**Background**

Site-security integrators need a drone that flies to an intruder or a crowd, shows the guard room what is there and speaks to the people below. The product is a battery hexacopter with a loudspeaker and a steadied camera, which folds for carrying. The integrator fits each aircraft to one customer's site, so it must also take other equipment.

**Goals**

- Hover for 15 minutes with loudspeaker and camera, and land with a fifth of the charge left.
- Carry 1 kg more at the loudspeaker's mounting, and offer battery voltage at 4 A for other equipment.
- With all of that aboard, give full thrust of at least 1.5 times the weight.
- Carry speech from 500 Hz upward, at 75 dB or more 100 m away.
- Aim the camera from straight down to 20° above level, and 130° to each side.
- Keep position and heading if one satellite receiver fails.
- Stop the rotors from a button on the aircraft, and from the ground.

**Constraints**

- 60 aircraft a year, in the middle of the price range: cost matters, but not before reliability.
- Take-off mass 9.5 kg at most, without the extra 1 kg.
- Span 1,600 mm at most with the propellers turning.
- Folded by one person without tools, it stands on its own gear in a vehicle bay 550 by 550 mm and 750 mm high.
- A hard landing puts three times its weight on the gear. Ready to fly, nothing but the gear comes within 100 mm of the ground.
- Dry weather, dust and rough grass.
- Repairs with ordinary hand tools and standard metric fasteners.
- The maker is a small aircraft workshop with machining, sheet and tube work, plastics, composites and electronics within reach, in house or from local suppliers. Motors, radios and batteries can be bought.

## Design

**Fifteen minutes inside 1,600 mm**

The propellers come first, because hover time and span pull against each other. I budget 7.3 kg, but metal structure tends to grow, so I set the hover point at 13.6 N per rotor: 6 × 13.6 = 82 N, or 8.3 kg. With 17-inch propellers, that takes about 1,100 W. A bought six-cell pack of 16 Ah holds 22.2 × 16 = 355 Wh. Four fifths of it, 284 Wh, last 15.5 minutes.

Fifteen-inch propellers would need about 1,100 × 17/15 = 1,250 W and last under 14 minutes. Twenty-inch ones, with the same tip gap, need a 574 mm rotor radius and span 2 × 574 + 508 = 1,656 mm. Seventeen inches at about 498 mm radius leave some 66 mm between tips and span 1,428 mm.

Full thrust is 27 N per rotor at 6,200 rpm, 0.61 N m and 22 A. The bought outrunner is good for 0.5 N m lasting and 0.7 N m peak, so full thrust is for gusts and climbs only. Hover takes 0.31 N m. There is no gearbox to wear.

**Where six arms go**

Arms that fold up would stand at 429 + 385 = 814 mm, too high for the bay. Swung sideways from hinges 155 mm out, their motors would lie about √(155² + 345²) = 378 mm from the centre, too wide. Folded down, they hang between and outside the legs. The rotor hubs then set a width of 484 mm, and the arm ends stay more than 30 mm off the floor. The blades swing on their hubs and lie along the arms.

Thrust gives each hinge 27 N × 348 mm = 9.4 N m. I let it press the knuckle's rear face on the fork, 14 to 18 mm above the pivot: 9.4 / 0.016 = 590 N on some 60 mm², or 10 MPa. The latch therefore doesn't carry the thrust. It is a bought index plunger with a 1:5 tapered pin, and its bush sits 0.1 mm outboard, so the pin wedges the knuckle on its stop without play. The pivot's lock nut is set to 2 N m of drag, against an arm's 1.35 N m, so an unlatched arm doesn't drop on a hand. A drag of 1.5 N m would leave only 11% for wear of the nylon; 2 N m leaves 48%, and the flanges are still to be tried at it.

The arm tube is 25.4 × 0.7 mm aluminium. At the knuckle's mouth, 27 N × 300 mm on a section modulus of 326 mm³ gives 25 MPa. So thin a wall can be crushed by its clamps, so the pinch screw gets 0.6 N m and the mount bolts 0.5 N m. A screw and a dowel in two jig-drilled holes key the tube and set the motor upright. The three motor leads run through hinge and tube, on nylon bushes and rubber grommets, with a bow of slack in the bay.

A 14 g blade, with its centre of mass taken at half the 216 mm radius, pulls 0.014 × 649² × 0.108 = 640 N at full speed. The ground 4 mm shank of a shoulder screw takes that, held in hub and top bar, so no thread lies in shear. Over the 7.8 mm between the middles of these two seats it bends to at most 640 × 7.8 / 4 / 6.28 = 200 MPa, and yields at 1,080 MPa.

**A bay that carries and cools**

Two plates 38 mm apart hold the forks. An arm's bending becomes 27 × 368 / 39.7 = 250 N in each plate. At worst, the 13 mm strip outside the top plate's side window takes 250 × 64 / 8 = 2,000 N mm on 43 mm³, or 47 MPa, against a yield of some 460 MPa. Carbon plates and tubes would be lighter. I choose aluminium because the speed controllers and the video link give their heat to the plates, and because it costs less; the price is mass. The plates are laser-cut 7075, 1.9 mm below and 1.52 mm above. Forks, knuckles, motor clamps and leg sockets are milled from 6061. At 60 aircraft a year no moulding tool pays, so the cover, panels, drum and most gimbal pieces are sintered from PA12, which leaves their shapes free.

The pack slides in from the rear under a hoop. Its leads are 8 AWG, with a 160 A plug, for 6 × 22 = 132 A at full thrust. Two satellite receivers with compasses stand on masts, 272 mm apart and some 135 mm above the rotor plane, away from those currents.

**Speech from a short horn**

Speech from 500 Hz needs a long horn. From a 20 mm throat to this 153 mm mouth, a straight horn 112 mm long cuts off at 343 × 4.07 / (4π × 0.112) = 990 Hz. One of 245 mm reaches 450 Hz, but its mouth would hang under 30 mm from the ground. I fold it: down a tube, back up inside a reflector, and out through a spun aluminium cone. The mouth stays 155 mm up. The bought driver has an inch thread, and its own nut would need a 41 mm spanner deep in the cone. So a 5 mm aluminium flange is locked on the driver's nose and replaced with it, and four M3 screws hold the flange on the cone, which takes the driver's heat. The amplifier gives its own to the aluminium lid.

**Landing on splayed legs**

At the limit of 10.5 kg, a hard landing puts 10.5 × 9.81 × 3 / 4 = 77 N on each leg. At the socket's mouth that is 77 N × 121 mm = 9.3 N m, or 52 MPa in a 19.05 × 0.7 mm tube. A gusset over each socket passes the bending to both plates. A diagonal brace ties the rear legs. As a prop 119 mm below the socket's mouth it takes at most 23.2 × (3 × 402 − 119) / (2 × 119) = 106 N across the leg, about 150 N along its own line. A front brace would run through the camera, so the front legs have none.

**Putting it together, and taking it apart**

Forks, gear, power board, speed controllers and gimbal go on the bottom plate. The arms follow and are plugged in while the bay is open; then the top plate closes it. Payload, cover, battery and propellers come last. The cover lifts off with both masts, so the compasses keep their heading. The payload comes off from below: first the horn, then four screws reached through the drum's ribs.

**Check against the brief**

- Hover time: to be tested. 15.5 minutes on paper is a thin margin, which a worn pack won't keep. If the weighed aircraft does draw 1,100 W, it needs a larger pack. The extra 1 kg cuts the 15.5 minutes to about 13.
- Extra 1 kg: the four posts are meant to carry it, but there are no free holes, so it needs a bracket of its own, clamped between posts and lid; to be load-tested. Supply: met, 5 A.
- Thrust: met at the pack's nominal voltage, 162 N against 91 N at 9.3 kg is 1.8 times; at the mass limit a calculated 1.57 is too close to call. There, and near the end of the charge, it is to be tested.
- Loudness: to be tested. At an assumed 104 dB for 1 W at 1 m, 30 W gives 79 dB at 100 m. Cut-off: 450 Hz by calculation, also to be tested, as the mouth's circumference of 481 mm is short of the 686 mm wavelength at 500 Hz. If the low end is weak, the cone must widen.
- Camera: met, 90° down to 30° up and 150° each way, though legs and horn block part of the view to the sides and rear.
- Receivers: two fitted; the changeover is to be tested.
- Stops: the radio command is provided, to be tested. The button is missed: a latching one is fitted, also to be tested, but it is under the belly, where a hand has to reach in beneath the turning rotors, so the radio is the first choice. The button must move out past the blade tips, on a tail stalk that folds in two, as it needs at least 498 × cos 30° + 216 − 143 = 504 mm from the plate's edge and the belly is only 420 mm up; its length and stiffness have to be worked out, and it costs some mass.
- Mass: met by estimate, 7.3 kg budgeted and 8.3 kg allowed for; the first aircraft must be weighed.
- Span: met, 1,428 mm. Folded: met without the button's stalk, 474 × 484 × 678 mm, by hand; with the stalk it is still to be checked. Only friction keeps the blades up along the arms, so for the drive a 350 mm hook-and-loop strap goes round each arm and its two blades. Six must come with the aircraft, and be off before it is armed.
- Ground clearance: met, 155 mm at the mouth; apart from the gear, only the folded arms hang lower.
- Hard landing: the leg tubes pass, 52 MPa against a yield of about 240 MPa; the printed joints need a drop test.
- Dust and rough grass: to be tested. The motors are open, and the aircraft isn't fit for rain.
- Hand tools and metric fasteners: missed in one place. The tube clamps need a small torque driver. The horn driver's inch thread stays locked in its flange, so a repair meets only the M3 screws. Tubes thick enough for a plain key would cost flight time, so a question to the buyer: may a torque driver come with each aircraft?
- Price: not costed; parts and shop hours must be added up before release.

Two more compromises: the centre of mass lies an estimated 10 mm behind the rotors' middle, which the rear motors must trim out and the button's stalk will add to, and a lasting full tone heats the driver far more than speech does, so the amplifier's limiter must be set from a heat test.

The model below doesn't have the button's stalk or the six blade straps yet; I won't release it without them.

design.py (build123d, millimetres) builds the pieces and their assembly, and ends with product, the parts list, where each made piece names the folder of its shop programs. Its other words: bodies: what moves as one, the first standing still; joins: how the copies of a body hold; joints: a tree, each at 0 in the pose drawn; stops: copies that meet at the end of a range; cables: drawn only; order: each copy with the way it comes from, and how far; show: about six seconds of the product at work; yearly: how many are made in a year; spec: the ratings, loads, sizes and flows of such a product; drives: what moves each axis; tools: tool points with their payload; balances: it walks, flies, swims or balances. Part 1 of 3:

FILE: design.py
"""Folding hexacopter with a horn loudspeaker and a gimbal camera. +X is forward."""
import functools
import math

from build123d import *


# ---- Screw holes
M2, M2_CLEAR = 2, 2.4
M25, M25_CLEAR = 2.5, 2.7
M3, M3_CLOSE, M3_CLEAR, M3_COARSE, M3_WIDE = 3, 3.2, 3.4, 3.6, 4
M4 = 4
DOWEL_D, DOWEL_L, DOWEL_HOLE = 3, 6, 3.1  # ISO 2338: pressed into a reamed 3, and slipped into the 3.1
PILOT_22, PILOT_29 = 1.7, 2.3  # for 2.2 and 2.9 tapping screws in nylon
LEAD_IN = 0.4
GLUE_GAP, PRESS = 0.04, 0.04
CORNER = 3.5  # inside corners of milled and routed pockets
SMALL_CORNER = 2.5

ARMS = [30 + 60 * k for k in range(6)]
BAY_Z, BOTTOM_T, BAY_H, TOP_T = 422, 1.9, 38, 1.52
BELLY_Z = BAY_Z - BOTTOM_T
DECK_Z = BAY_Z + BAY_H + TOP_T
PLATE_X, PLATE_Y, PLATE_R, TAB_W = 143, 110, 149, 40  # PLATE_R: to the edge under each arm
GROMMET_HOLE, GROMMET_AT = 12, (111, 0)  # for the leads to the gimbal
BUTTON_AT, BUTTON_D, BUTTON_L, BUTTON_TRAVEL = (-128, 0), 12, 23, 1.5  # arming button
GRIP_AT, GRIP, GRIP_SLOT, GRIP_FLOOR = (133, 28), (8, 12), 6, 18.8  # cord grip for the battery leads, beside a rear hinge
SPARE_LEAD, SERVICE_LEAD = 3, 2
# A P-clip at the bottom plate's edge holds each lead whose plug hangs free, and keeps it off that edge
P_CLIP_W, P_CLIP_T, P_CLIP_REACH, P_CLIP_SQUEEZE = 10, 1.2, 10, 0.2  # REACH: from the screw to the middle of the leads
P_CLIP_HOLES = [(P_CLIP_W / 2 - PLATE_X, 18), (-39, PLATE_Y - P_CLIP_W / 2)]  # spare supply, service lead
# Windows: x, y, length, width
BOARD_WINDOW = (-14, 0, 104, 58)  # the power board is tilted out through it
DECK_WINDOWS = [(63, 0, 14, 60), BOARD_WINDOW, (0, 88, 64, 18), (0, -88, 64, 18), (-92, 0, 28, 54)]
BELLY_WINDOWS = [(0, 87, 30, 52), (0, -87, 30, 52), (-86, 27, 52, 24), (-86, -27, 52, 24), (42, 21, 24, 22), (42, -21, 24, 22), (-38, 0, 24, 36), (0, 0, 18, 18)]

# ---- Cover and side panels
WALL, COVER_WALL = 2, 1.5
SHOULDER, EAVE, RIDGE = (108, 112, 476), (145, 50, 490), (116, 60, 531)  # corners of each corner facet
SKIRT_Z, STEP_X, STEP_H = 410, 20, 2.5
VENT, VENT_TURN, VENT_SIZE = (-17, 78), 56, (40, 3)
HATCH_W, HATCH_X = 84, -113
MAST_BOSS, MAST_BORE = 9, 4.2  # the masts are bonded in the cover and lift off with it, so their compasses keep their heading
POST_AT, POST_H, WELL_D, WELL_FLOOR = (58, 84), 30, 8, 3
PANEL_L, PANEL_H, PANEL_X = 66, 62.5, 74
NOSE_L, NOSE_H = 98, 76
RIB_X, RIB_W, RIB_DEEP, RIB_H = 24, 8, 10, BAY_H - 0.4
RIB_Y, NOSE_X = PLATE_Y - RIB_DEEP / 2, PLATE_X - RIB_DEEP / 2

# ---- Arm hinge, about its pivot
PIVOT_R, PIVOT_Z, PIVOT_D, PIVOT_L = 155, 429, 5, 40
# The pivot's lock nut squeezes the cheeks on two nylon flanges, and is set to 2 N m of drag: an arm weighs 1.35 N m, so it stays where it is put
PIVOT_BUSH, PIVOT_BUSH_L, PIVOT_FLANGE, PIVOT_FLANGE_T, PIVOT_WASHER_T = 7, 6, 10, 1, 2
DIHEDRAL, AXIS_UP = 3, 11.5  # the tube rises outward, above the pivot
FOLD = 90 + DIHEDRAL
KNUCKLE_W, KNUCKLE_L, KNUCKLE_LOW, KNUCKLE_TOP, KNUCKLE_BORE = 30, 48, 17, 18.5, 25.5  # LOW, TOP: from the tube's axis
STOP = KNUCKLE_LOW - AXIS_UP  # from the pivot to both stop faces
HEEL_PLAY, STOP_START = 0.3, (5, 14)  # the heel turns clear of the fork; its stop faces start so far outside and above the pivot
LAND_Z, LAND_END, RAMP = 23.4, 14, (1, 18)  # the latch rides up the ramp onto the land
CAGE_X, CAGE_L, CAGE_SIDE, CAGE_TOP = 33, 14, 26, 20
HEEL_WINDOW = (4.5, 11, 14, 11)  # x, z, length, height
# The pinch screw closes the knuckle on a thin tube: it is tightened to 0.6 N m, with thread locker
TUBE_START, ARM_BOLT_X, PINCH_X, PINCH_Z, SLIT = 15, 21, 44, 15.7, 2
WIRE_HOLE, BUSH_L = 12, 4  # the motor leads' way through the heel
FORK_W, FORK_BACK, FORK_NOSE, FORK_BAR = 38, 33, 13, 6
FORK_GAP = KNUCKLE_W + 2 * PIVOT_FLANGE_T
NOSE_TOP, NOSE_START, BRIDGE = 34, -0.5, 8  # the raised bridge that carries the latch
FORK_LOW = PIVOT_Z - BAY_Z
FORK_TOP = BAY_H - FORK_LOW
FORK_MID, FORK_WINDOW, FORK_POCKET = -20.5, 20, (16, 20)
FORK_PITCH = (13, 29)
FORK_SCREWS = [(FORK_MID + sx * FORK_PITCH[0] / 2, sy * FORK_PITCH[1] / 2) for sx in (-1, 1) for sy in (-1, 1)]
FORK_DOWELS = [(FORK_MID, sy * FORK_PITCH[1] / 2) for sy in (-1, 1)]
FORK_HOLE, FORK_HOLE_Z, FORK_BUSH_BORE = 16, 13, 14.4
FORK_BUSHES = (-FORK_BACK - 0.75, -STOP - 0.5 - BUSH_L)  # they line the hole in both walls

# ---- Latch: index plunger M8 x 1, set by its lock nut to end LATCH_GAP above the land
LATCH_D = 8  # body's thread
LATCH_PITCH = 1  # thread pitch, fine
LATCH_PIN = 4  # pin diameter, hardened
LATCH_TAPER = 1 / 5  # of the pin's end and its bush, on the diameter
LATCH_TRAVEL = 4  # the pin stands out by, and draws back by
LATCH_RESERVE = 1  # the spring can push it so much further, as the faces wear
LATCH_THREAD = 15  # thread length under the hexagon
LATCH_AF = 10  # hexagon across flats
LATCH_HEX = 5  # hexagon height
LATCH_KNOB = 18  # knob diameter
LATCH_KNOBH = 17  # knob height
LATCH_X, LATCH_GAP, LATCH_BUSH, LATCH_BUSH_L = 6, 0.5, 7, 5
LATCH_OFFSET = LATCH_RESERVE * LATCH_TAPER / 2  # the bush lies so far outboard of the pin, which thus wedges the knuckle on its stop
LATCH_Z = LAND_Z + LATCH_GAP + LATCH_THREAD

TUBE_D, TUBE_WALL, MOTOR_X = 25.4, 0.7, 348
CLAMP_X, CLAMP_T, CLAMP_W, CLAMP_BOLT, CLAMP_GAP = 33, 6, 37, 15.5, 0.6
SADDLE_H, CAP_H, SADDLE_TAPS = 20, 15, (10, 7)  # SADDLE_TAPS: from below and from above
NOTCH = (11, 4.5)  # in the outer saddle, for the motor leads' grommet
TUBE_L = MOTOR_X + CLAMP_X + CLAMP_T / 2 - TUBE_START
TUBE_KEYS = [(ARM_BOLT_X - TUBE_START, 1), (MOTOR_X - CLAMP_X - TUBE_START, -1)]  # along the tube; below, above
MOUNT_L, MOUNT_W, MOTOR_PLATE_T, GUARD_T = 74, 39, 1.9, 1.21
MOUNT_WINDOW, MOUNT_WINDOW_X, PHASE_X = (12, 20), 21, 19.5  # for air and the leads, which rise at PHASE_X
PHASE_D, PHASE_PITCH = 2.4, 2.7
# The mount bolts close the clamps on a thin tube: they are tightened to 0.5 N m, with thread locker
MOUNT_BOLTS = [(x, y) for x in (-CLAMP_X, CLAMP_X) for y in (-CLAMP_BOLT, CLAMP_BOLT)]
GUARD_WINDOW, GUARD_PITCH = (14, 11), (18, 19)
CLIP_ROOM = 13

# ---- Motor, bought whole, from its mounting face
MOTOR_D, MOTOR_PCD = 66, 25  # four M3 on a 25 circle
BASE_D, BASE_T, NOTCH_W, NOTCH_R = 56, 4, 18, 17
STATOR_D, STATOR_BORE, STATOR_Z, STACK, TEETH = 58, 19, 9.5, 10, 24
STEM_D, STEM_H = 20.5, 22
SHAFT_D, SHAFT_TAIL, CLIP_D, CLIP_T = 6, 2.7, 11, 0.7
RING_Z, RING_H, RING_BORE, MAGNETS, AIR_GAP = 5, 20, 63, 28, 0.3
WEB_Z, BELL_TOP, SEAT_Z, SEAT_D, SPIGOT_L, SPIGOT_BORE = 24.5, 27, 33, 20, 3, 60
BELL_VENTS, BELL_VENT_R, BELL_VENT = 6, 20.5, (15, 12)
PILOT_D, PILOT_L, PROP_HOLES = 4, 4, 12  # propeller seat: 4 pilot, two M3 12 apart

# ---- Folding propeller 17 x 5.8 inch, from its seat
PROP_D, PROP_PITCH, BLADE_PIVOT = 432, 147, 24
HUB_W, BOSS_L, PEDESTAL, HUB_T, ROOT_T, WASHER_T, BAR_T = 14, 20, 6, 4, 4, 0.8, 1.9
BLADE_Z = PEDESTAL + HUB_T + WASHER_T + ROOT_T / 2
HUB_H = BLADE_Z + ROOT_T / 2 + WASHER_T
NECK_L, BLADE_TAIL = 18, 0.3
BLADE_PIN, BLADE_PIN_L, ROOT_BORE = 4, 10, 4.05  # a shoulder screw carries the blade's 640 N of pull on its ground shank
# x from the pivot, leading and trailing edge, thickness
BLADE_ROWS = [(28, 8, -9, 3.8), (42, 11, -16, 3.4), (60, 14, -22, 3.1), (80, 15, -24, 2.9), (100, 15, -23, 2.6), (120, 14, -21, 2.4),
              (140, 12, -19, 2.1), (158, 10, -16, 1.8), (172, 8, -14, 1.6), (184, 5, -11, 1.3), (PROP_D / 2 - BLADE_PIVOT, 0, -8, 1.1)]
BLADE_SWING = 180 - math.degrees(math.asin(HUB_W / (BLADE_PIVOT - (BOSS_L - HUB_W) / 2)))
HEADINGS = [120, 0, 76, 145, 105, 5]

# ---- Landing gear
LEG_X, LEG_Y, SPLAY, LEG_D, LEG_WALL = 76, 79, 17.5, 19.05, 0.7
SKID_D, SKID_L, SKID_WALL = 12.7, 470, 0.9
SLEEVE_D, SLEEVE_BORE, SLEEVE_L, SLEEVE_X, SKID_CAP_L = 22, 12.4, 116, 101, 16
LEG_DROP = (BELLY_Z - SLEEVE_D / 2) / math.cos(math.radians(SPLAY))
LEG_START, LEG_L, LEG_BOLT = 6, 415, 18
SOCKET_W, SOCKET_L, SOCKET_BORE, FLANGE_T, FLANGE = 25, 27, 19.15, 5, (-20, 24)
SOCKET_ROW, SOCKET_ENDS = 8, (-16.5, 20)
SOCKET_SCREWS = [(x, y) for x in (-SOCKET_ROW, SOCKET_ROW) for y in SOCKET_ENDS]
# A gusset on each socket's inner screws passes a landing's bending to both plates
GUSSET_T, GUSSET_FOOT, GUSSET_FOOT_H, GUSSET_W, GUSSET_TOP, GUSSET_SCREW, GUSSET_TAP = 6.35, 44.5, 5, 25, 18, 5, 8
GUSSET_WINDOW, GUSSET_WINDOW_Z, GUSSET_PITCH = (9, 20), 15, SOCKET_ENDS[1] - SOCKET_ENDS[0]
GUSSET_X, GUSSET_Y = LEG_X - SOCKET_ROW, LEG_Y + sum(SOCKET_ENDS) / 2
TEE_L, TEE_D, TEE_H, TEE_NECK = 48, 17, 33, 24
TEE_SKID_BORE, TEE_LEG_BORE = 12.6, 19.25  # tight on the skid (reamed) and easy on the leg, so that the leg doesn't prop the slit open
EAR_X, EAR_Z, EAR_D, EAR_W, TEE_SLIT = 16, 25, 10, 11, 1.2
BRACE_D, BRACE_WALL, BRACE_AT = 9.525, 0.9, (35, 146)  # BRACE_AT: down the right and the left rear leg
COLLAR_H, COLLAR_OUT, COLLAR_BOSS, COLLAR_EAR = 12, 25, 16.5, 16
EYE_D, EYE_W, EYE_FLOOR, EYE_L, BRACE_END = 13, 10, 3, 32, 17  # from the eye's hole along the brace

# ---- Antenna masts
MAST_R, MAST_ARMS, MAST_D, MAST_L, MAST_GRIP = 136, (150, 330), 4, 186, 10
FOOT_D, FOOT_H, FOOT_THREAD, FOOT_BORE, FOOT_DEEP, FOOT_MOUTH = 12, 22, 6, 4.2, 11, 7  # the mast's end slips into its foot
HEAD_D, HEAD_T, HEAD_STEM = 38, 2, 10
MAST_Z = DECK_Z + FOOT_H - MAST_GRIP
DISC_D, DISC_H, DISC_Z = 72, 16, MAST_Z + MAST_L + HEAD_T
TIE_Z, MAST_LEAD = (560, 636), 2.4

# ---- Payload, on its own axis
PAYLOAD_X, HANGER_R, HANGER_D, HANGER_L, HANGER_THREAD = -13, 49.5, 8, 59, 8
LID_T, LID_HOLE, LID_SCREW_R = 1.9, 14.4, 50.5
LID_Z = BELLY_Z - HANGER_L - LID_T
DRUM_D, DRUM_CORE, DRUM_H, DRUM_RIBS, DRUM_RIB_W = 108, 99, 64, 8, 22
RIB_HOLLOW, RIB_SOLID, DRIVER_WAY, DRUM_MOUTH = 18, 12, 6.4, 76  # the hanger screws are reached from below, through four ribs
NECK_D, NECK_H, LUG, LUG_TURN = 90, 28, (14, 22, 53), -30  # LUG: width, height, reach
CONE_FLAT, CONE_BEND, CONE_FLARE, CONE_H = 46, 3, 14.5, 112  # the flat's radius, the inside bend, the half angle
RIM_H, RIM_TURN = 2, 60  # the mouth's lip
# The horn goes on from below, with its driver: two pegs on the drum set it, and four screws from inside the cone hold it
CONE_T, CONE_HOLE, CONE_SCREW_R, NECK_BOSS_H, PEG_D, PEG_H, DRAIN = 0.8, 35.4, 41, 13, 3, 5, 3
CONE_Z = LID_Z - DRUM_H - NECK_H

# ---- Loudspeaker, a folded horn: the sound runs down the sound tube, back up inside the reflector, and out through the cone
DRIVER_THREAD, DRIVER_PITCH = 1.375 * 25.4, 25.4 / 18  # 1 3/8-18 UNEF, the standard thread of horn drivers
DRIVER_D, DRIVER_H, DRIVER_NOSE = 70, 36, 12
DRIVER_FLANGE, DRIVER_FLANGE_T, DRIVER_SCREW_R = 60, 5, 24  # locked on the driver's nose and screwed on the cone, which takes its heat
THROAT_GASKET, GASKET_T, GASKET_SQUEEZE = 35, 4, 1.2
HORN_Z, DRIVER_Z = CONE_Z - CONE_T, CONE_Z + DRIVER_FLANGE_T
GASKET_SEAT = DRIVER_NOSE - DRIVER_FLANGE_T - CONE_T + GASKET_T - GASKET_SQUEEZE
HORN_WALL, HORN_FLANGE, HORN_FLANGE_T, HEAD_ROOM, NOSE_ROOM = 1.6, 91, 3, (55, 3), 36  # HEAD_ROOM: for the driver's screws
THROAT_D, SOUND_TUBE_END, SOUND_TUBE_L = 20, 32, 68  # the tube's bore at both ends; L: from the cone's flat
REFLECTOR_D, REFLECTOR_END, REFLECTOR_RIM, REFLECTOR_GAP = 60, 50, 24, 9  # inside; RIM: below the cone's flat; GAP: below the tube
REFLECTOR_BEND, SPIKE_D, VANES = 8, 20, 4  # bend and spike turn the sound round
AMPLIFIER, AMPLIFIER_HOLES, GLAND_D, GLAND_H = (70, 46, 30), (56, 34), 14, 12  # it gives its heat to the lid
DRIVER_PLUG, DRIVER_PLUG_AT = (9, 5, 10), (22, -12)  # under the amplifier, where a hand reaches it through the drum's mouth
AUDIO_Z, AUDIO_TURN, AUDIO_D, AUDIO_L, AUDIO_NOSE = -26, -22.5, 6, 21, (4.5, 6)  # the audio lead's plug, between two ribs

# ---- Gimbal, from the point of its yaw axis that is level with the camera
GIMBAL_X, CAMERA_Z, CAMERA_X = 95, 332, 10
BALL_AT, BALL_H, BALL_NECK = 22, 12, 6
GIMBAL_PLATE, GIMBAL_PLATE_T, CASE_W, CASE_H, CASE_SCREW = 56, 2, 42, 22, 15
GM_D, GM_H, GM_CASE, GM_BORE, GM_HOLES = 26, 12, 4, 6, 16  # gimbal motor: two M2 16 apart on each face
CASE_Z = BELLY_Z - BALL_H - GIMBAL_PLATE_T - CASE_H
ARM_T, ARM_W, YOKE_T, GROOVE = 5, 16, 3, 2.4
YAW_FACE = CASE_Z - GM_H - CAMERA_Z
ROLL_FACE, CAMERA_D, CAMERA_W, CAMERA_END = -25, 33, 36, 3
PITCH_FACE = -CAMERA_W / 2 - GM_H
LENS_D, SHELL_SCREWS, SHELL_SCREW_R = 14, (130, 230), 12
MODULE, MODULE_X, PLAY = (11, 18, 17), 3, 0.2  # the camera's board stack

# ---- Battery and electronics
BATTERY, BATTERY_X, PAD_T, PAD_LAP = (195, 77, 64), -42, 0.5, 0.8
BATTERY_END, BATTERY_NOSE = BATTERY_X - BATTERY[0] / 2, BATTERY_X + BATTERY[0] / 2
STRAP_X, STRAP_W, STRAP_T = -124, 20, 1.2  # in the cover's hatch, where a hand reaches it
HOOP_L, HOOP_T, HOOP_BAND, RAIL_H, STOP_W, BOSS_D = 16, 2.5, 1.6, 12, 8, 7
HOOP_SIDE, HOOP_ABOVE, HOOP_AHEAD, HOOP_FOAM = 2.5, 3.7, 1, 5  # room for a large or swollen pack, which foam takes up
HOOP_H = PAD_T + BATTERY[2] + HOOP_ABOVE
HOOP_SCREWS = [(x, y) for x in (0, 50) for y in (-45, 45)]
BATTERY_STOP, STOP_GAP, STOP_SCREW, BATTERY_TILT = (7, 60, 4.76), 2, 22, 1.3  # the pack is tilted in over it, and drops in front of it
BATTERY_STOP_X = BATTERY_END - STOP_GAP - BATTERY_STOP[0] / 2
BOARD_D, BOARD_T, BOARD_HOLES, BOARD_UP = 96, 2, 30.5, 8
BOARD_TOP = BAY_Z + BOARD_UP + BOARD_T
PAD_R, PAD_PITCH, PAD_HOLE = 41, 10, 2.4  # the pair of pads for each speed controller
INLET, INLET_HOLE = [(0, -7), (0, 7)], 5  # battery plus and minus
SPARE = [(-27, 18), (-27, 25)]
SOCKETS = {"5 V": (28, 17), "gimbal": (2, 36.5), "video": (28, -19), "amplifier": (8.5, -41), "control": (-27, -14), "arming": (11, 1)}
ESC, ESC_R = (48, 24, 10), [78, 78, 78, 91, 78, 78]  # the rear one clears a hanger's screw
MOTOR_PLUG_AT, MOTOR_PLUG_D, MOTOR_PLUG_L, MOTOR_PLUG_NOSE = (-16, 18, 6), 10, 9, (8, 6)  # the plug passes the bushes of the hinge
PILOT, PILOT_X, FOAM_T = (62, 44, 16), 106, 3
RADIOS = {"receiver": (20, -62), "telemetry": (-40, 62), "video": (25, 62)}
RADIO = (46, 26, 12)
FINDER, FINDER_AT = (26, 20, 13), (43, 90)

UP = (Align.CENTER, Align.CENTER, Align.MIN)
DOWN = (Align.CENTER, Align.CENTER, Align.MAX)
SIDES = (1, -1)
QUARTERS = [(x, y) for x in SIDES for y in SIDES]


def polar(radius, angle, across=0):
    c, s = math.cos(math.radians(angle)), math.sin(math.radians(angle))
    return radius * c - across * s, radius * s + across * c


def on_arm(x, z):
    """A point given along and above the tube's axis, in the hinge's side view."""
    return polar(x, DIHEDRAL, z + AXIS_UP)


def on_leg(down, out):
    """A point given down and outside the leg's axis, in the socket's end view."""
    return polar(down, SPLAY - 90, out)


def turned(*points):
    """Half section for a revolve about Z, from (radius, z) points."""
    with BuildSketch(Plane.XZ) as section:
        Polygon(*points, align=None)
    return section.sketch


def circles(part, diameter):
    return part.edges().filter_by(GeomType.CIRCLE).filter_by(lambda e: abs(2 * e.radius - diameter) < 0.005)


TUBE_AXIS = Rot(0, -DIHEDRAL, 0) * Pos(0, 0, AXIS_UP)
FORK_HOLES = [polar(PIVOT_R + x, a, y) for a in ARMS for x, y in FORK_SCREWS]
DOWEL_HOLES = [polar(PIVOT_R + x, a, y) for a in ARMS for x, y in FORK_DOWELS]
RIB_HOLES = [(sx * PANEL_X + s * RIB_X, sy * RIB_Y) for sx, sy in QUARTERS for s in SIDES] + [(NOSE_X, s * RIB_X) for s in SIDES]
GUSSET_FEET, SOCKET_HOLES = ([(sx * (LEG_X + x), sy * (LEG_Y + y)) for sx, sy in QUARTERS for y in SOCKET_ENDS] for x in (-SOCKET_ROW, SOCKET_ROW))
GUSSET_HOLES = [(sx * GUSSET_X, sy * GUSSET_Y + s * GUSSET_SCREW) for sx, sy in QUARTERS for s in SIDES]
STOP_HOLES = [(BATTERY_STOP_X, s * STOP_SCREW) for s in SIDES]
HANGER_SCREWS = [polar(HANGER_R, 90 * k) for k in range(4)]
DRUM_SCREWS = [polar(LID_SCREW_R, 45 + 90 * k) for k in range(4)]
AMPLIFIER_SCREWS = [(sx * AMPLIFIER_HOLES[0] / 2, sy * AMPLIFIER_HOLES[1] / 2) for sx, sy in QUARTERS]
HANGER_HOLES = [(PAYLOAD_X + x, y) for x, y in HANGER_SCREWS]
BOARD_SCREWS = [(sx * BOARD_HOLES / 2, sy * BOARD_HOLES / 2) for sx, sy in QUARTERS]
BALL_HOLES = [(GIMBAL_X + sx * BALL_AT, sy * BALL_AT) for sx, sy in QUARTERS]
POST_HOLES = [(sx * POST_AT[0], sy * POST_AT[1]) for sx, sy in QUARTERS]
CONE_SCREWS = [polar(CONE_SCREW_R, 90 * k) for k in range(4)]
CONE_KNEE = Vector(CONE_FLAT, CONE_T + CONE_BEND) + Vector(polar(CONE_BEND, -CONE_FLARE))  # inside, where the bend ends
CONE_RIM = Vector(CONE_KNEE.X + (CONE_H - RIM_H - CONE_KNEE.Y) * math.tan(math.radians(CONE_FLARE)), CONE_H - RIM_H)  # inside, where the lip begins
CONE_PEGS = [polar(CONE_SCREW_R, 45 + 180 * k) for k in range(2)]
DRIVER_SCREWS = [polar(DRIVER_SCREW_R, 45 + 90 * k) for k in range(4)]
AUDIO_PORT = Pos(AMPLIFIER[0] / 2, 0, AUDIO_Z) * Rot(0, 90, 0)
DRIVER_PORT = Pos(*DRIVER_PLUG_AT, -AMPLIFIER[2]) * Rot(0, 90, 0)
GRIP_HOLE = polar(GRIP_AT[0], ARMS[3], GRIP_AT[1])
ESC_PADS = [[polar(PAD_R, a - 30, s * PAD_PITCH / 2) for s in (-1, 1)] for a in ARMS]
MAST_HOLES = [polar(MAST_R, a) for a in MAST_ARMS]
MOTOR_HOLES = [polar(MOTOR_PCD / 2, 45 + 90 * k) for k in range(4)]
BRACE_ENDS = [Vector(-LEG_X - COLLAR_BOSS, s * (LEG_Y + on_leg(d, 0)[0]), BELLY_Z + on_leg(d, 0)[1]) for s, d in zip((-1, 1), BRACE_AT)]
BRACE_SPAN = (BRACE_ENDS[1] - BRACE_ENDS[0]).length


# ======== Centre frame
def plate_outline():
    c, s = polar(1, ARMS[0])
    quarter = [(PLATE_X, (PLATE_R - PLATE_X * c) / s), ((PLATE_R - PLATE_Y * s) / c, PLATE_Y), (TAB_W / 2, PLATE_Y), (TAB_W / 2, PLATE_R)]
    half = quarter + [(-x, y) for x, y in reversed(quarter)]
    with BuildSketch() as outline:
        Polygon(*half, *[(-x, -y) for x, y in half], align=None)
        fillet(outline.vertices(), CORNER)
    return outline.sketch


def windows(rows):
    with BuildSketch() as openings:
        for x, y, length, width in rows:
            with Locations((x, y)):
                RectangleRounded(length, width, 5)
    return openings.sketch


def make_bottom_plate():
    with BuildPart() as plate:
        extrude(plate_outline(), BOTTOM_T)
        extrude(windows(BELLY_WINDOWS), BOTTOM_T, mode=Mode.SUBTRACT)
        for holes, d in ((FORK_HOLES + BOARD_SCREWS + RIB_HOLES + [GRIP_HOLE], M3_COARSE), (SOCKET_HOLES + GUSSET_FEET + HANGER_HOLES + P_CLIP_HOLES, M3_CLEAR),
                         (DOWEL_HOLES, DOWEL_HOLE), (BALL_HOLES, BALL_NECK), ([GROMMET_AT], GROMMET_HOLE), ([BUTTON_AT], BUTTON_D + 0.4)):
            with Locations(*holes):
                Hole(d / 2)
    return plate.part


def make_top_plate():
    with BuildPart() as plate:
        extrude(plate_outline(), TOP_T)
        with BuildSketch():
            with Locations((BATTERY_STOP_X + 3, 0)):
                RectangleRounded(BATTERY_STOP[0] + 8, BATTERY_STOP[1] + 2, 2)  # a tab for the battery's stop
        extrude(amount=TOP_T)
        extrude(windows(DECK_WINDOWS), TOP_T, mode=Mode.SUBTRACT)
        with BuildSketch():
            with Locations(*[(STRAP_X, s * (BATTERY[1] / 2 + 2.5)) for s in SIDES]):
                SlotOverall(STRAP_W + 6, 5)
        extrude(amount=TOP_T, mode=Mode.SUBTRACT)
        for holes, d in ((POST_HOLES + MAST_HOLES + STOP_HOLES, M3_CLEAR), (FORK_HOLES + HOOP_SCREWS, M3_COARSE), (GUSSET_HOLES, M3_WIDE)):
            with Locations(*holes):
                Hole(d / 2)
    return plate.part


def cover_body(inset):
    """The faceted solid under the cover's skin (inset 0) or under its inner face (inset COVER_WALL)."""
    facets = []
    for sx, sy in QUARTERS:
        a, b, c = (Vector(sx * x, sy * y, z) for x, y, z in (SHOULDER, EAVE, RIDGE))
        for normal in [(b - a).cross(c - a)] + [(c - a).cross(Vector(1, 0, 0))] * (sx > 0) + [(c - b).cross(Vector(0, 1, 0))] * (sy > 0):
            facets.append(Plane(c, z_dir=normal if normal.Z > 0 else -normal))
    rim = [SHOULDER[:2], (-SHOULDER[0], SHOULDER[1]), (-EAVE[0], EAVE[1]), (-EAVE[0], -EAVE[1])]
    with BuildPart() as body:
        with BuildSketch(Plane.XY.offset(DECK_Z - inset)):
            Polygon(*rim, *[(-x, -y) for x, y in rim], align=None)
            if inset:
                Rectangle(4 * EAVE[0], 4 * EAVE[0])
        extrude(amount=RIDGE[2] + STEP_H - DECK_Z)
        for facet in facets:
            split(bisect_by=facet.offset(-inset), keep=Keep.BOTTOM)
        with Locations((STEP_X - inset, 0, RIDGE[2] - inset)):
            Box(EAVE[0], 2 * SHOULDER[1], 2 * STEP_H, align=(Align.MIN, Align.CENTER, Align.MIN), mode=Mode.SUBTRACT)
    return body.part


def make_cover():
    skin, seat = cover_body(0), DECK_Z + POST_H
    with BuildPart() as cover:
        with Locations(*[(x, y, seat) for x, y in POST_HOLES]):
            Cylinder(WELL_D / 2 + WALL, POST_H, align=UP)
        with Locations(*[(x, y, seat) for x, y in MAST_HOLES]):
            Cylinder(MAST_BOSS / 2, RIDGE[2] - seat, align=UP)
        add(skin, mode=Mode.INTERSECT)
        add(skin - cover_body(COVER_WALL))
        with Locations((HATCH_X, 0, SKIRT_Z)):
            Box(EAVE[0], HATCH_W, RIDGE[2] - SKIRT_Z, align=(Align.MAX, Align.CENTER, Align.MIN), mode=Mode.SUBTRACT)  # the battery's way out
        with Locations(*[(x, y, seat + WELL_FLOOR) for x, y in POST_HOLES]):
            Cylinder(WELL_D / 2, POST_H, align=UP, mode=Mode.SUBTRACT)
            Hole(M3_CLEAR / 2)
        with Locations(*MAST_HOLES):
            Hole(MAST_BORE / 2, RIDGE[2])
        with BuildSketch(Plane.XY.offset(DECK_Z)):
            for s in SIDES:
                with Locations((VENT[0], s * VENT[1])):
                    SlotOverall(*VENT_SIZE, rotation=-s * VENT_TURN)
        extrude(amount=RIDGE[2] + STEP_H - DECK_Z, mode=Mode.SUBTRACT)
    return cover.part


def body_panel(length, high):
    """Its ribs slide in between the plates from outside, and take two screws from below."""
    with BuildPart() as panel:
        with Locations((0, RIB_DEEP / 2 + 0.2, SKIRT_Z - BAY_Z)):
            Box(length, WALL - 0.2, high, align=(Align.CENTER, Align.MIN, Align.MIN))
        fillet(panel.edges().filter_by(Axis.Y).group_by(Axis.Z)[0], WALL)
        with GridLocations(2 * RIB_X, 0, 2, 1):
            with Locations((0, 0.1)):
                Box(RIB_W, RIB_DEEP + 0.2, RIB_H, align=UP)
            Hole(PILOT_29 / 2, 10)
    return panel.part


def make_side_panel():
    return body_panel(PANEL_L, PANEL_H)


def make_nose_panel():
    return body_panel(NOSE_L, NOSE_H)


def make_cord_grip():
    """The battery leads are pressed into its slot, which the top plate shuts; its toe lies against the fork."""
    with BuildPart() as grip:
        Box(*GRIP, BAY_H, align=UP)
        Box(GRIP[0], GRIP_AT[1] - FORK_W / 2 - 0.1, FORK_BAR, align=(Align.CENTER, Align.MAX, Align.MIN))
        with BuildSketch(Plane.YZ):
            with Locations((0, BAY_H)):
                SlotOverall(2 * (BAY_H - GRIP_FLOOR), GRIP_SLOT, rotation=90)
        extrude(amount=GRIP[0], both=True, mode=Mode.SUBTRACT)
        Hole(PILOT_29 / 2, 9)
    return grip.part


# ======== Hinge and arm
def make_fork():
    foot = (NOSE_START - NOSE_TOP + FORK_TOP, FORK_TOP)
    with BuildPart() as fork:
        with BuildSketch(Plane.XZ) as side:
            Polygon((-FORK_BACK, -FORK_LOW), (FORK_LOW, -FORK_LOW), (FORK_NOSE, 0), (FORK_NOSE, NOSE_TOP), (NOSE_START, NOSE_TOP), foot, (-FORK_BACK, FORK_TOP), align=None)
            fillet(side.vertices().sort_by_distance(foot)[0], 6)
            fillet(side.vertices().filter_by(lambda v: v.X > 0 and v.Y < 1), FORK_LOW)
            with Locations((FORK_MID, FORK_TOP - BAY_H / 2)):
                RectangleRounded(FORK_WINDOW, BAY_H - 2 * FORK_BAR, CORNER, mode=Mode.SUBTRACT)
            Circle(PIVOT_D / 2, mode=Mode.SUBTRACT)
        extrude(amount=FORK_W / 2, both=True)
        with BuildSketch(Plane.YZ.offset(-STOP)):
            with Locations((0, NOSE_TOP - BRIDGE)):
                RectangleRounded(FORK_GAP, 2 * BAY_H, SMALL_CORNER, align=(Align.CENTER, Align.MAX))
        extrude(amount=FORK_NOSE + STOP, mode=Mode.SUBTRACT)
        with Locations(Plane.YZ * Pos(0, FORK_HOLE_Z)):
            Hole(FORK_HOLE / 2, FORK_BACK)  # for the motor leads
        with BuildSketch():
            with Locations((FORK_MID, 0)):
                RectangleRounded(*FORK_POCKET, CORNER)
        extrude(amount=BAY_H, both=True, mode=Mode.SUBTRACT)
        with Locations(*FORK_SCREWS):
            Hole(M3 / 2, BAY_H)
        with Locations(*[(x, y, -FORK_LOW) for x, y in FORK_DOWELS]):
            Hole(DOWEL_D / 2, FORK_BAR)
        with Locations((LATCH_X, 0, NOSE_TOP)):
            Hole(LATCH_D / 2, BRIDGE)  # M8 x 1 for the index plunger
    return fork.part


def make_knuckle():
    top, bore, heel = KNUCKLE_TOP, KNUCKLE_BORE / 2, on_arm(0, HEEL_PLAY - KNUCKLE_LOW)
    with BuildPart() as knuckle:
        with BuildSketch(Plane.XZ) as side:
            with BuildLine():
                Polyline(heel, on_arm(STOP_START[0], -KNUCKLE_LOW), on_arm(KNUCKLE_L, -KNUCKLE_LOW), on_arm(KNUCKLE_L, top), on_arm(LAND_END + 8, top),
                         (LAND_END, LAND_Z), (RAMP[0], LAND_Z), (-STOP, RAMP[1]), (-STOP, STOP_START[1]), (HEEL_PLAY - STOP, 0))
                RadiusArc((HEEL_PLAY - STOP, 0), heel, HEEL_PLAY - STOP)
            make_face()
            fillet(side.vertices().sort_by_distance((LAND_END, LAND_Z))[0], 2 * SMALL_CORNER)
            with Locations(HEEL_WINDOW[:2]):
                RectangleRounded(*HEEL_WINDOW[2:], SMALL_CORNER, mode=Mode.SUBTRACT)
            with Locations(on_arm(CAGE_X, 0)):
                RectangleRounded(CAGE_L, CAGE_SIDE, SMALL_CORNER, rotation=DIHEDRAL, mode=Mode.SUBTRACT)
            for at, d in (((0, 0), PIVOT_BUSH), (on_arm(PINCH_X, PINCH_Z), M25)):
                with Locations(at):
                    Circle(d / 2, mode=Mode.SUBTRACT)
        extrude(amount=KNUCKLE_W / 2, both=True)
        with Locations(TUBE_AXIS * Pos(KNUCKLE_L, 0, 0) * Rot(0, 90, 0)):
            CounterBoreHole(WIRE_HOLE / 2, bore, KNUCKLE_L - TUBE_START, KNUCKLE_L + 2 * STOP)
            Cone(bore, bore + LEAD_IN, LEAD_IN, align=DOWN, mode=Mode.SUBTRACT)
        with BuildSketch(Plane(TUBE_AXIS)):
            with Locations((CAGE_X, 0)):
                RectangleRounded(CAGE_L, CAGE_TOP, SMALL_CORNER)
        extrude(amount=top, both=True, mode=Mode.SUBTRACT)
        with Locations(TUBE_AXIS * Pos(PINCH_X, 0, 0)):
            Box(CAGE_L, SLIT, top, align=UP, mode=Mode.SUBTRACT)
            with Locations(Pos(0, 0, PINCH_Z) * Rot(-90, 0, 0)):
                Cylinder(M25_CLEAR / 2, KNUCKLE_W, align=UP, mode=Mode.SUBTRACT)
        with Locations(TUBE_AXIS * Pos(ARM_BOLT_X, 0, 0)):
            Cylinder(M3 / 2, KNUCKLE_LOW, align=DOWN, mode=Mode.SUBTRACT)  # a short screw keys the tube, and leaves its bore to the leads
        with Locations((LATCH_X + LATCH_OFFSET, 0, LAND_Z)):
            Hole(LATCH_BUSH / 2, LAND_Z - HEEL_WINDOW[1])
    return knuckle.part


def tube(d, wall, length, holes=()):
    """Along Z from 0, with cross holes along Y."""
    with BuildPart() as part:
        with BuildSketch():
            Circle(d / 2)
            Circle(d / 2 - wall, mode=Mode.SUBTRACT)
        extrude(amount=length)
        for z in holes:
            with Locations(Pos(0, 0, z) * Rot(90, 0, 0)):
                Hole(M3_CLOSE / 2, d)
    return part.part


def make_arm_tube():
    """Two holes from one jig key it to the knuckle and to the inner saddle, and so set the motor upright."""
    with BuildPart() as arm:
        add(tube(TUBE_D, TUBE_WALL, TUBE_L))
        for z, side in TUBE_KEYS:
            with Locations(Pos(0, 0, z) * Rot(0, 90 * side, 0)):
                Cylinder(DOWEL_HOLE / 2, TUBE_D, align=UP, mode=Mode.SUBTRACT)
    return arm.part


def clamp_half(height):
    with BuildPart() as half:
        with BuildSketch(Plane.YZ):
            with Locations((0, CLAMP_GAP / 2)):
                Rectangle(CLAMP_W, height - CLAMP_GAP / 2, align=(Align.CENTER, Align.MIN))
            Circle(TUBE_D / 2, mode=Mode.SUBTRACT)
        extrude(amount=CLAMP_T / 2, both=True)
    return half.part


def lead_notch(more=0):
    """Twice as high as it is deep, about the saddle's top face."""
    with BuildSketch(Plane.YZ) as notch:
        with Locations((0, SADDLE_H)):
            RectangleRounded(NOTCH[0] + 2 * more, 2 * (NOTCH[1] + more), SMALL_CORNER)
    return notch.sketch


def tapped_saddle():
    with BuildPart() as saddle:
        add(clamp_half(SADDLE_H))
        with GridLocations(0, 2 * CLAMP_BOLT, 1, 2):
            Hole(M25 / 2, SADDLE_H)  # the core hole of M3
            with Locations((0, 0, CLAMP_GAP / 2)):
                Hole(M3 / 2, SADDLE_TAPS[0])
            with Locations((0, 0, SADDLE_H)):
                Hole(M3 / 2, SADDLE_TAPS[1])
    return saddle.part


def make_clamp_saddle():
    """At the tube's tip, where the motor leads come in."""
    with BuildPart() as saddle:
        add(tapped_saddle())
        extrude(lead_notch(), CLAMP_T, both=True, mode=Mode.SUBTRACT)
    return saddle.part


def make_inner_saddle():
    with BuildPart() as saddle:
        add(tapped_saddle())
        Hole(DOWEL_D / 2, SADDLE_H)  # for the dowel that keys the mount to the tube
    return saddle.part


def make_clamp_cap():
    with BuildPart() as cap:
        add(clamp_half(CAP_H))
        with GridLocations(0, 2 * CLAMP_BOLT, 1, 2):
            Hole(M3_CLOSE / 2, CAP_H)
    return cap.part


def make_motor_plate():
    with BuildPart() as plate:
        with BuildSketch():
            RectangleRounded(MOUNT_L, MOUNT_W, CORNER)
            with GridLocations(2 * MOUNT_WINDOW_X, 0, 2, 1):
                RectangleRounded(*MOUNT_WINDOW, CORNER, mode=Mode.SUBTRACT)
            Circle(CLIP_ROOM / 2, mode=Mode.SUBTRACT)
        extrude(amount=MOTOR_PLATE_T)
        with Locations(*MOUNT_BOLTS, *MOTOR_HOLES):
            Hole(M3_CLEAR / 2)
    return plate.part


def make_guard_plate():
    with BuildPart() as plate:
        with BuildSketch():
            RectangleRounded(MOUNT_L, MOUNT_W, CORNER)
            with GridLocations(*GUARD_PITCH, 3, 2):
                RectangleRounded(*GUARD_WINDOW, CORNER, mode=Mode.SUBTRACT)
        extrude(amount=GUARD_T)
        with Locations(*MOUNT_BOLTS):
            Hole(M3_CLEAR / 2)
    return plate.part


def make_motor_base():
    bore, stem = SHAFT_D / 2 + 0.05, STATOR_BORE / 2
    with BuildPart() as base:
        revolve(turned((bore, 0), (BASE_D / 2, 0), (BASE_D / 2, BASE_T), (STEM_D / 2, BASE_T), (STEM_D / 2, STATOR_Z), (stem, STATOR_Z), (stem, STEM_H), (bore, STEM_H)), Axis.Z)
        with BuildSketch():
            with PolarLocations(NOTCH_R + NOTCH_W, 4):
                SlotOverall(2 * NOTCH_W, NOTCH_W)  # for air and the leads
        extrude(amount=BASE_T, mode=Mode.SUBTRACT)
        with Locations(*MOTOR_HOLES):
            Hole(M3 / 2)
    return base.part


def make_motor_bell():
    """With its shaft, the clip under the base, and the propeller's pilot."""
    rim, spigot, shaft, pilot, ring_top, end = MOTOR_D / 2, RING_BORE / 2, SHAFT_D / 2, (PILOT_D - 0.03) / 2, RING_Z + RING_H, SEAT_Z + PILOT_L
    low = ring_top - SPIGOT_L
    with BuildPart() as bell:
        revolve(turned((0, -SHAFT_TAIL), (shaft, -SHAFT_TAIL), (shaft, WEB_Z), (SPIGOT_BORE / 2, WEB_Z), (SPIGOT_BORE / 2, low), (spigot, low), (spigot, ring_top),
                       (rim, ring_top), (rim, BELL_TOP - 1), (rim - 1, BELL_TOP), (SEAT_D / 2, BELL_TOP), (SEAT_D / 2, SEAT_Z), (pilot, SEAT_Z),
                       (pilot, end - LEAD_IN), (pilot - LEAD_IN, end), (0, end)), Axis.Z)
        with Locations((0, 0, -0.1)):
            Cylinder(CLIP_D / 2, CLIP_T, align=DOWN)
        with Locations((0, 0, STEM_H + 0.1)):
            Cylinder(CLIP_D / 2, WEB_Z - STEM_H, align=UP)
        with BuildSketch(Plane.XY.offset(WEB_Z)):
            with PolarLocations(BELL_VENT_R, BELL_VENTS):
                RectangleRounded(*BELL_VENT, 5)
        extrude(amount=BELL_TOP - WEB_Z, mode=Mode.SUBTRACT)
        with Locations((0, 0, SEAT_Z)), GridLocations(PROP_HOLES, 0, 2, 1):
            Hole(M3 / 2, SEAT_Z - WEB_Z)
    return bell.part


def make_stator_core():
    with BuildPart() as core:
        with BuildSketch(Plane.XY.offset(STATOR_Z)):
            Circle(STATOR_D / 2)
            Circle(STATOR_D / 2 - 1.5, mode=Mode.SUBTRACT)
            with PolarLocations(STATOR_D / 2, TEETH, 180 / TEETH):
                Rectangle(5, 1.6, mode=Mode.SUBTRACT)
            with PolarLocations(22, TEETH):
                Rectangle(12, 2)
            Circle(17)
            Circle(STATOR_BORE / 2, mode=Mode.SUBTRACT)
        extrude(amount=STACK)
    return core.part


def make_stator_coils():
    with BuildPart() as coils:
        with Locations((0, 0, STATOR_Z + STACK / 2)):
            with PolarLocations(22.5, TEETH):
                Box(9, 4.4, STACK + 6)
                Box(9, 2, STACK, mode=Mode.SUBTRACT)
        revolve(turned((17, STATOR_Z - 3), (19, STATOR_Z - 3), (19, STATOR_Z - 1), (17, STATOR_Z - 1)), Axis.Z)  # the ring that links them
    return coils.part


def make_magnet_ring():
    with BuildPart() as ring:
        with BuildSketch(Plane.XY.offset(RING_Z)):
            Circle(MOTOR_D / 2)
            Circle(RING_BORE / 2, mode=Mode.SUBTRACT)
        extrude(amount=RING_H)
        with Locations((0, 0, STATOR_Z)):
            with PolarLocations(STATOR_D / 2 + AIR_GAP, MAGNETS):
                Box(2.5, 5.4, STACK, align=(Align.MIN, Align.CENTER, Align.MIN))
    return ring.part


# ======== Propeller
def make_hub():
    with BuildPart() as hub:
        with BuildSketch():
            SlotOverall(BOSS_L, HUB_W)
        extrude(amount=HUB_H)
        with BuildSketch(Plane.XY.offset(PEDESTAL)):
            SlotCenterToCenter(2 * BLADE_PIVOT, HUB_W)
        extrude(amount=HUB_T)
        with GridLocations(PROP_HOLES, 0, 2, 1):
            Hole(M3_CLOSE / 2)
        with GridLocations(2 * BLADE_PIVOT, 0, 2, 1):
            Hole(BLADE_PIN / 2)
        Hole(PILOT_D / 2)
    return hub.part


def make_hub_bar():
    with BuildPart() as bar:
        with BuildSketch():
            SlotCenterToCenter(2 * BLADE_PIVOT, HUB_W)
            for pitch, d in ((PROP_HOLES, M3_CLEAR), (2 * BLADE_PIVOT, BLADE_PIN)):
                with GridLocations(pitch, 0, 2, 1):
                    Circle(d / 2, mode=Mode.SUBTRACT)
        extrude(amount=BAR_T)
    return bar.part


def blade_slope(x):
    """Rise of the chord toward the leading edge: constant pitch, faded out at the neck."""
    return PROP_PITCH / (2 * math.pi * (x + BLADE_PIVOT)) * min(1, (x - NECK_L) / 30)

def blade_section(x, lead, trail, thick):
    """A cambered aerofoil with a round nose, which fades into the square neck."""
    square = max(0, 1 - (x - NECK_L) / 24)
    nose, tail = (edge + (thick - edge) * square for edge in (0.3 * thick, BLADE_TAIL))
    start, belly = lead - nose / 2 * (1 - square), thick - nose

    def skin(side, bulge):
        marks = ((0, 0), (0.1, 0.62), (0.33, 1), (0.68, 0.66), (1, 0))
        return [(x, y := start + (trail - start) * t, y * blade_slope(x) + side * (nose + (tail - nose) * t) / 2 + bulge * h) for t, h in marks]

    upper, lower = skin(1, 1.15 * belly), skin(-1, 0.15 * belly)
    with BuildLine() as section:
        Spline(*upper)
        Line(upper[-1], lower[-1])
        Spline(*reversed(lower))
        Spline(lower[0], (x, lead, lead * blade_slope(x)), upper[0])
    return Face(section.wire())


@functools.cache
def make_blade_ccw():
    with BuildPart() as blade:
        loft([blade_section(*row) for row in [(NECK_L, HUB_W / 2, -HUB_W / 2, ROOT_T), *BLADE_ROWS]])
        with BuildSketch():
            Circle(HUB_W / 2)
            Rectangle(NECK_L, HUB_W, align=(Align.MIN, Align.CENTER))
            Circle(ROOT_BORE / 2, mode=Mode.SUBTRACT)
        extrude(amount=ROOT_T / 2, both=True)
    return blade.part


def make_blade_cw():
    with BuildPart() as blade:
        add(mirror(make_blade_ccw(), Plane.XZ, mode=Mode.PRIVATE))
    return blade.part


# ======== Landing gear
def make_leg_socket():
    half, slope = SOCKET_W / 2, math.tan(math.radians(SPLAY))
    root = [(FLANGE_T * slope + s * half / math.cos(math.radians(SPLAY)), -FLANGE_T) for s in (-1, 1)]
    with BuildPart() as socket:
        with BuildSketch(Plane.YZ) as side:
            Polygon((FLANGE[0], 0), (FLANGE[0], -FLANGE_T), root[0], on_leg(SOCKET_L, -half), on_leg(SOCKET_L, half), root[1],
                    (FLANGE[1], -FLANGE_T), (FLANGE[1], 0), align=None)
            fillet([side.vertices().sort_by_distance(p)[0] for p in root], CORNER)
            with Locations(on_leg(LEG_BOLT, 0)):
                Circle(M3_CLOSE / 2, mode=Mode.SUBTRACT)
        extrude(amount=half, both=True)
        with Locations(Rot(SPLAY, 0, 0) * Pos(0, 0, -SOCKET_L)):
            Cylinder(SOCKET_BORE / 2, SOCKET_L - LEG_START, align=UP, mode=Mode.SUBTRACT)
            Cone(SOCKET_BORE / 2 + LEAD_IN, SOCKET_BORE / 2, LEAD_IN, align=UP, mode=Mode.SUBTRACT)
        with Locations(*SOCKET_SCREWS):
            Hole(M3 / 2, FLANGE_T + 3)
    return socket.part


def make_gusset():
    foot, waist, top = GUSSET_FOOT / 2, GUSSET_W / 2, GUSSET_TOP / 2
    half = [(foot, 0), (foot, GUSSET_FOOT_H), (waist, GUSSET_FOOT_H), (top, BAY_H)]
    with BuildPart() as gusset:
        with BuildSketch(Plane.YZ) as side:
            Polygon(*half, *[(-y, z) for y, z in reversed(half)], align=None)
            fillet([side.vertices().sort_by_distance((s * waist, GUSSET_FOOT_H))[0] for s in SIDES], SMALL_CORNER)
            with Locations((0, GUSSET_WINDOW_Z)):
                RectangleRounded(*GUSSET_WINDOW, CORNER, mode=Mode.SUBTRACT)
        extrude(amount=GUSSET_T / 2, both=True)
        with GridLocations(0, GUSSET_PITCH, 1, 2):
            Hole(M3_CLOSE / 2, GUSSET_FOOT_H)
        with Locations((0, 0, BAY_H)), GridLocations(0, 2 * GUSSET_SCREW, 1, 2):
            Hole(M3 / 2, GUSSET_TAP)
            Hole(M25 / 2, GUSSET_TAP + 1.5)  # the core hole of M3
    return gusset.part


def make_leg():
    return tube(LEG_D, LEG_WALL, LEG_L, [LEG_BOLT - LEG_START])


def make_skid():
    return tube(SKID_D, SKID_WALL, SKID_L)


def make_sleeve():
    return tube(SLEEVE_D, (SLEEVE_D - SLEEVE_BORE) / 2, SLEEVE_L)


def make_brace():
    return tube(BRACE_D, BRACE_WALL, BRACE_SPAN - 2 * BRACE_END)


def make_brace_eye():
    """A socket for the brace along Z, and a solid eye beside its axis."""
    with BuildPart() as eye:
        with Locations((0, 0, BRACE_END - EYE_FLOOR)):
            Cylinder(EYE_D / 2, EYE_L - BRACE_END + EYE_FLOOR, align=UP)
        with BuildSketch(Plane.XZ):
            Circle(EYE_W / 2)
            Rectangle(EYE_W, BRACE_END, align=(Align.CENTER, Align.MIN))
            Circle(M3_CLEAR / 2, mode=Mode.SUBTRACT)
        extrude(amount=-EYE_D / 2 + 0.1)
        with Locations((0, 0, EYE_L)):
            CounterSinkHole(BRACE_D / 2 + 0.15, BRACE_D / 2 + 0.15 + LEAD_IN, EYE_L - BRACE_END, 90)
    return eye.part


def make_tee():
    """Slit from above down into the skid's bore, so that its two bolts pinch both tubes."""
    with BuildPart() as tee:
        Cylinder(TEE_D / 2, TEE_L, rotation=(0, 90, 0))
        with BuildSketch(Plane.XZ):
            Polygon((0, -TEE_D / 2 + 4), (TEE_D / 2 - 1.5, -TEE_D / 2 + 4), (TEE_NECK / 2, 3), (TEE_NECK / 2, TEE_H), (0, TEE_H), align=None)
        revolve(axis=Axis.Z)
        with BuildSketch(Plane.XZ):
            with Locations((0, EAR_Z)):
                SlotCenterToCenter(2 * EAR_X, EAR_D)
        extrude(amount=EAR_W / 2, both=True)
        with Locations(*[Rot(0, 90 * s, 0) * Pos(0, 0, TEE_L / 2) for s in SIDES]):
            CounterSinkHole(TEE_SKID_BORE / 2, TEE_SKID_BORE / 2 + LEAD_IN, TEE_L, 90)
        with Locations((0, 0, TEE_H)):
            CounterSinkHole(TEE_LEG_BORE / 2, TEE_LEG_BORE / 2 + LEAD_IN, TEE_H - (LEG_DROP - LEG_START - LEG_L), 90)
        Box(TEE_L, TEE_SLIT, TEE_H, align=UP, mode=Mode.SUBTRACT)
        with Locations(*[Pos(s * EAR_X, 0, EAR_Z) * Rot(90, 0, 0) for s in SIDES]):
            Hole(M3_CLEAR / 2, EAR_W)
    return tee.part


def make_brace_clamp():
    with BuildPart() as clamp:
        with BuildSketch():
            Circle(COLLAR_OUT / 2)
            Rectangle(COLLAR_BOSS, COLLAR_H, align=(Align.MAX, Align.CENTER))
            Rectangle(EAR_W, COLLAR_EAR + 4, align=(Align.CENTER, Align.MAX))
            Circle(LEG_D / 2, mode=Mode.SUBTRACT)
            Rectangle(TEE_SLIT, COLLAR_EAR + 4, align=(Align.CENTER, Align.MAX), mode=Mode.SUBTRACT)
        extrude(amount=COLLAR_H / 2, both=True)
        with Locations(Pos(0, -COLLAR_EAR, 0) * Rot(0, 90, 0)):
            Hole(M3_CLEAR / 2, EAR_W)
        with Locations(Rot(0, -90, 0)):
            Cylinder(PILOT_29 / 2, COLLAR_BOSS, align=UP, mode=Mode.SUBTRACT)
    return clamp.part


# ======== Masts
def make_mast():
    with BuildPart() as mast:
        Cylinder((MAST_D - 0.1) / 2, MAST_L, align=UP)
    return mast.part


def make_mast_foot():
    with BuildPart() as foot:
        Cylinder(FOOT_D / 2, FOOT_H, align=UP)
        chamfer(foot.edges().group_by(Axis.Z)[-1], 1)
        with Locations((0, 0, FOOT_H)):
            CounterSinkHole(FOOT_BORE / 2, FOOT_MOUTH / 2, FOOT_DEEP, 90)
        Hole(M3 / 2, FOOT_THREAD + 1)
    return foot.part


def make_mast_head():
    with BuildPart() as head:
        revolve(turned((0, 0), (MAST_D / 2, 0), (MAST_D / 2, -MAST_GRIP), (HEAD_STEM / 2, -MAST_GRIP), (HEAD_STEM / 2, -2), (HEAD_STEM / 2 + 2, 0),
                       (HEAD_D / 2, 0), (HEAD_D / 2, HEAD_T), (0, HEAD_T)), Axis.Z)
        with Locations(Pos(0, 0, -MAST_GRIP / 2 - 1) * Rot(-90, 0, 0)):
            Cylinder(M3 / 2, HEAD_STEM, align=UP, mode=Mode.SUBTRACT)
    return head.part


# ======== Payload
def make_hanger():
    with BuildPart() as post:
        Cylinder(HANGER_D / 2, HANGER_L, align=UP)
        chamfer(circles(post, HANGER_D), LEAD_IN)
        with Locations((0, 0, 0), (0, 0, HANGER_L)):
            Hole(M3 / 2, HANGER_THREAD)
    return post.part


def make_payload_lid():
    with BuildPart() as lid:
        with BuildSketch():
            Circle(DRUM_D / 2)
            Circle(LID_HOLE / 2, mode=Mode.SUBTRACT)
        extrude(amount=LID_T)
        with Locations(*DRUM_SCREWS, *HANGER_SCREWS, *[polar(x, AUDIO_TURN, y) for x, y in AMPLIFIER_SCREWS]):
            Hole(M3_CLEAR / 2)
    return lid.part


def make_drum():
    core, neck, mouth, end = DRUM_CORE / 2, NECK_D / 2, DRUM_MOUTH / 2, -DRUM_H - NECK_H
    with BuildPart() as drum:
        revolve(turned((core, 0), (core, -DRUM_H), (DRUM_D / 2 - 3, -DRUM_H), (DRUM_D / 2, 3 - DRUM_H), (DRUM_D / 2, 0)), Axis.Z)
        with BuildSketch():
            with PolarLocations(core, DRUM_RIBS):
                Rectangle(DRUM_RIB_W, DRUM_RIB_W)
        extrude(amount=-DRUM_H, mode=Mode.INTERSECT)
        revolve(turned((core, 0), (core - WALL, 0), (core - WALL, WALL - DRUM_H), (neck - WALL, WALL - DRUM_H), (neck - WALL, end + WALL), (mouth, end + WALL),
                       (mouth, end), (neck, end), (neck, -DRUM_H), (core, -DRUM_H)), Axis.Z)
        with BuildSketch(Plane.XY.offset(-RIB_SOLID)):  # the ribs are hollow below their screws
            with PolarLocations(core, DRUM_RIBS):
                Rectangle(RIB_HOLLOW, RIB_HOLLOW)
            Circle(DRUM_D / 2 - WALL, mode=Mode.INTERSECT)
        extrude(amount=RIB_SOLID + 2 * WALL - DRUM_H, mode=Mode.SUBTRACT)
        with Locations(*HANGER_SCREWS):
            Hole(DRIVER_WAY / 2, DRUM_H)
        with Locations(*DRUM_SCREWS):
            Hole(PILOT_29 / 2, 10)
        with Locations(Rot(0, 0, LUG_TURN) * Pos(neck - 1, 0, end)):
            Box(LUG[2] - neck + 1, LUG[0], LUG[1], align=(Align.MIN, Align.CENTER, Align.MIN))  # the lug on the neck
        with Locations(Rot(0, 0, LUG_TURN) * Pos(0, 0, end)):
            Box(LUG[2], DRAIN, DRAIN, align=(Align.MIN, Align.CENTER, Align.MIN), mode=Mode.SUBTRACT)  # a drain under it
        with Locations(*[(x, y, end) for x, y in CONE_SCREWS]):
            Cylinder(neck - CONE_SCREW_R - 0.2, NECK_BOSS_H, align=UP)
            Hole(PILOT_29 / 2, NECK_BOSS_H)
        with Locations(*[(x, y, end) for x, y in CONE_PEGS]):
            Cylinder(PEG_D / 2, PEG_H, align=DOWN)
        chamfer(drum.edges().group_by(Axis.Z)[0], LEAD_IN)
        with Locations(Rot(0, 0, AUDIO_TURN) * AUDIO_PORT):
            Cylinder(AUDIO_D / 2 + 0.4, neck, align=UP, mode=Mode.SUBTRACT)
    return drum.part


def make_cone():
    """Mouth up, as it is spun."""
    out, lip = Vector(polar(CONE_T, -CONE_FLARE)), Vector(polar(1, -CONE_FLARE - RIM_TURN))
    centre = CONE_RIM + Vector(polar(CONE_BEND, -CONE_FLARE))
    edge = [centre - lip * r for r in (CONE_BEND, CONE_BEND - CONE_T)]
    with BuildPart() as cone:
        with BuildSketch(Plane.XZ):
            with BuildLine():
                Polyline((CONE_FLAT, 0), (CONE_HOLE / 2, 0), (CONE_HOLE / 2, CONE_T), (CONE_FLAT, CONE_T))
                RadiusArc((CONE_FLAT, CONE_T), CONE_KNEE, -CONE_BEND)
                Line(CONE_KNEE, CONE_RIM)
                RadiusArc(CONE_RIM, edge[0], CONE_BEND)
                Line(*edge)
                RadiusArc(edge[1], CONE_RIM + out, CONE_T - CONE_BEND)
                Line(CONE_RIM + out, CONE_KNEE + out)
                RadiusArc(CONE_KNEE + out, (CONE_FLAT, 0), CONE_BEND + CONE_T)
            make_face()
        revolve(axis=Axis.Z)
        with Locations(*CONE_SCREWS, *CONE_PEGS, *DRIVER_SCREWS):
            Hole(M3_COARSE / 2, 2 * CONE_T)
    return cone.part


def make_driver_flange():
    """Its bore has the driver's inch thread; the screws through the cone are M3."""
    with BuildPart() as flange:
        add(ring(DRIVER_THREAD, DRIVER_FLANGE, DRIVER_FLANGE_T))
        with Locations(*DRIVER_SCREWS):
            Hole(M3 / 2, DRIVER_FLANGE_T)
    return flange.part


def make_inner_horn():
    """Down from its seat in the cone: a flange, a hub over the driver's nose and screws, the sound tube, and round it the reflector on its vanes."""
    throat, end, rim, base, floor = THROAT_D / 2, SOUND_TUBE_END / 2, REFLECTOR_D / 2, REFLECTOR_END / 2, -SOUND_TUBE_L - REFLECTOR_GAP
    flange, heads, nose, wall = HORN_FLANGE / 2, HEAD_ROOM[0] / 2, NOSE_ROOM / 2, HORN_WALL
    with BuildPart() as vane:
        with BuildSketch(Plane.XZ):
            Polygon((throat + wall / 2, -GASKET_SEAT - wall / 2), (end + wall / 2, -SOUND_TUBE_L), (base + wall / 2, floor), (rim + wall / 2, -REFLECTOR_RIM),
                    (rim + wall / 2, 0), (throat + wall / 2, 0), align=None)
        extrude(amount=wall / 2, both=True)
        split(bisect_by=Plane.XY.offset(-SOUND_TUBE_L))
    with BuildPart() as horn:
        with BuildSketch(Plane.XZ) as reflector:
            Polygon((0, floor - wall), (base + wall, floor - wall), (rim + wall, -REFLECTOR_RIM), (rim, -REFLECTOR_RIM), (base, floor), (SPIKE_D / 2, floor),
                    (wall / 2, -SOUND_TUBE_L), (0, -SOUND_TUBE_L), align=None)
            fillet(reflector.vertices().sort_by_distance((base, floor))[0], REFLECTOR_BEND)
            fillet(reflector.vertices().sort_by_distance((base + wall, floor - wall))[0], REFLECTOR_BEND + wall)
        revolve(axis=Axis.Z)
        with PolarLocations(0, VANES, 180 / VANES):
            add(vane.part)
        revolve(turned((throat, 0), (throat, -GASKET_SEAT), (end, -SOUND_TUBE_L), (end + wall, -SOUND_TUBE_L), (throat + wall, -GASKET_SEAT - wall),
                       (nose + wall, -GASKET_SEAT - wall), (heads + wall, -HEAD_ROOM[1] - wall / 2), (heads + wall, -HORN_FLANGE_T), (flange, -HORN_FLANGE_T), (flange, 0)), Axis.Z)
        CounterBoreHole(nose, heads, HEAD_ROOM[1], GASKET_SEAT)
        chamfer(circles(horn, NOSE_ROOM).sort_by(Axis.Z)[-1], LEAD_IN)
        with Locations(*CONE_SCREWS, *CONE_PEGS):
            Hole(M3_COARSE / 2, HORN_FLANGE_T)
    return horn.part


def make_throat_gasket():
    """Closed-cell foam, drawn free: the driver's nose squeezes it."""
    return ring(THROAT_D, THROAT_GASKET, GASKET_T)
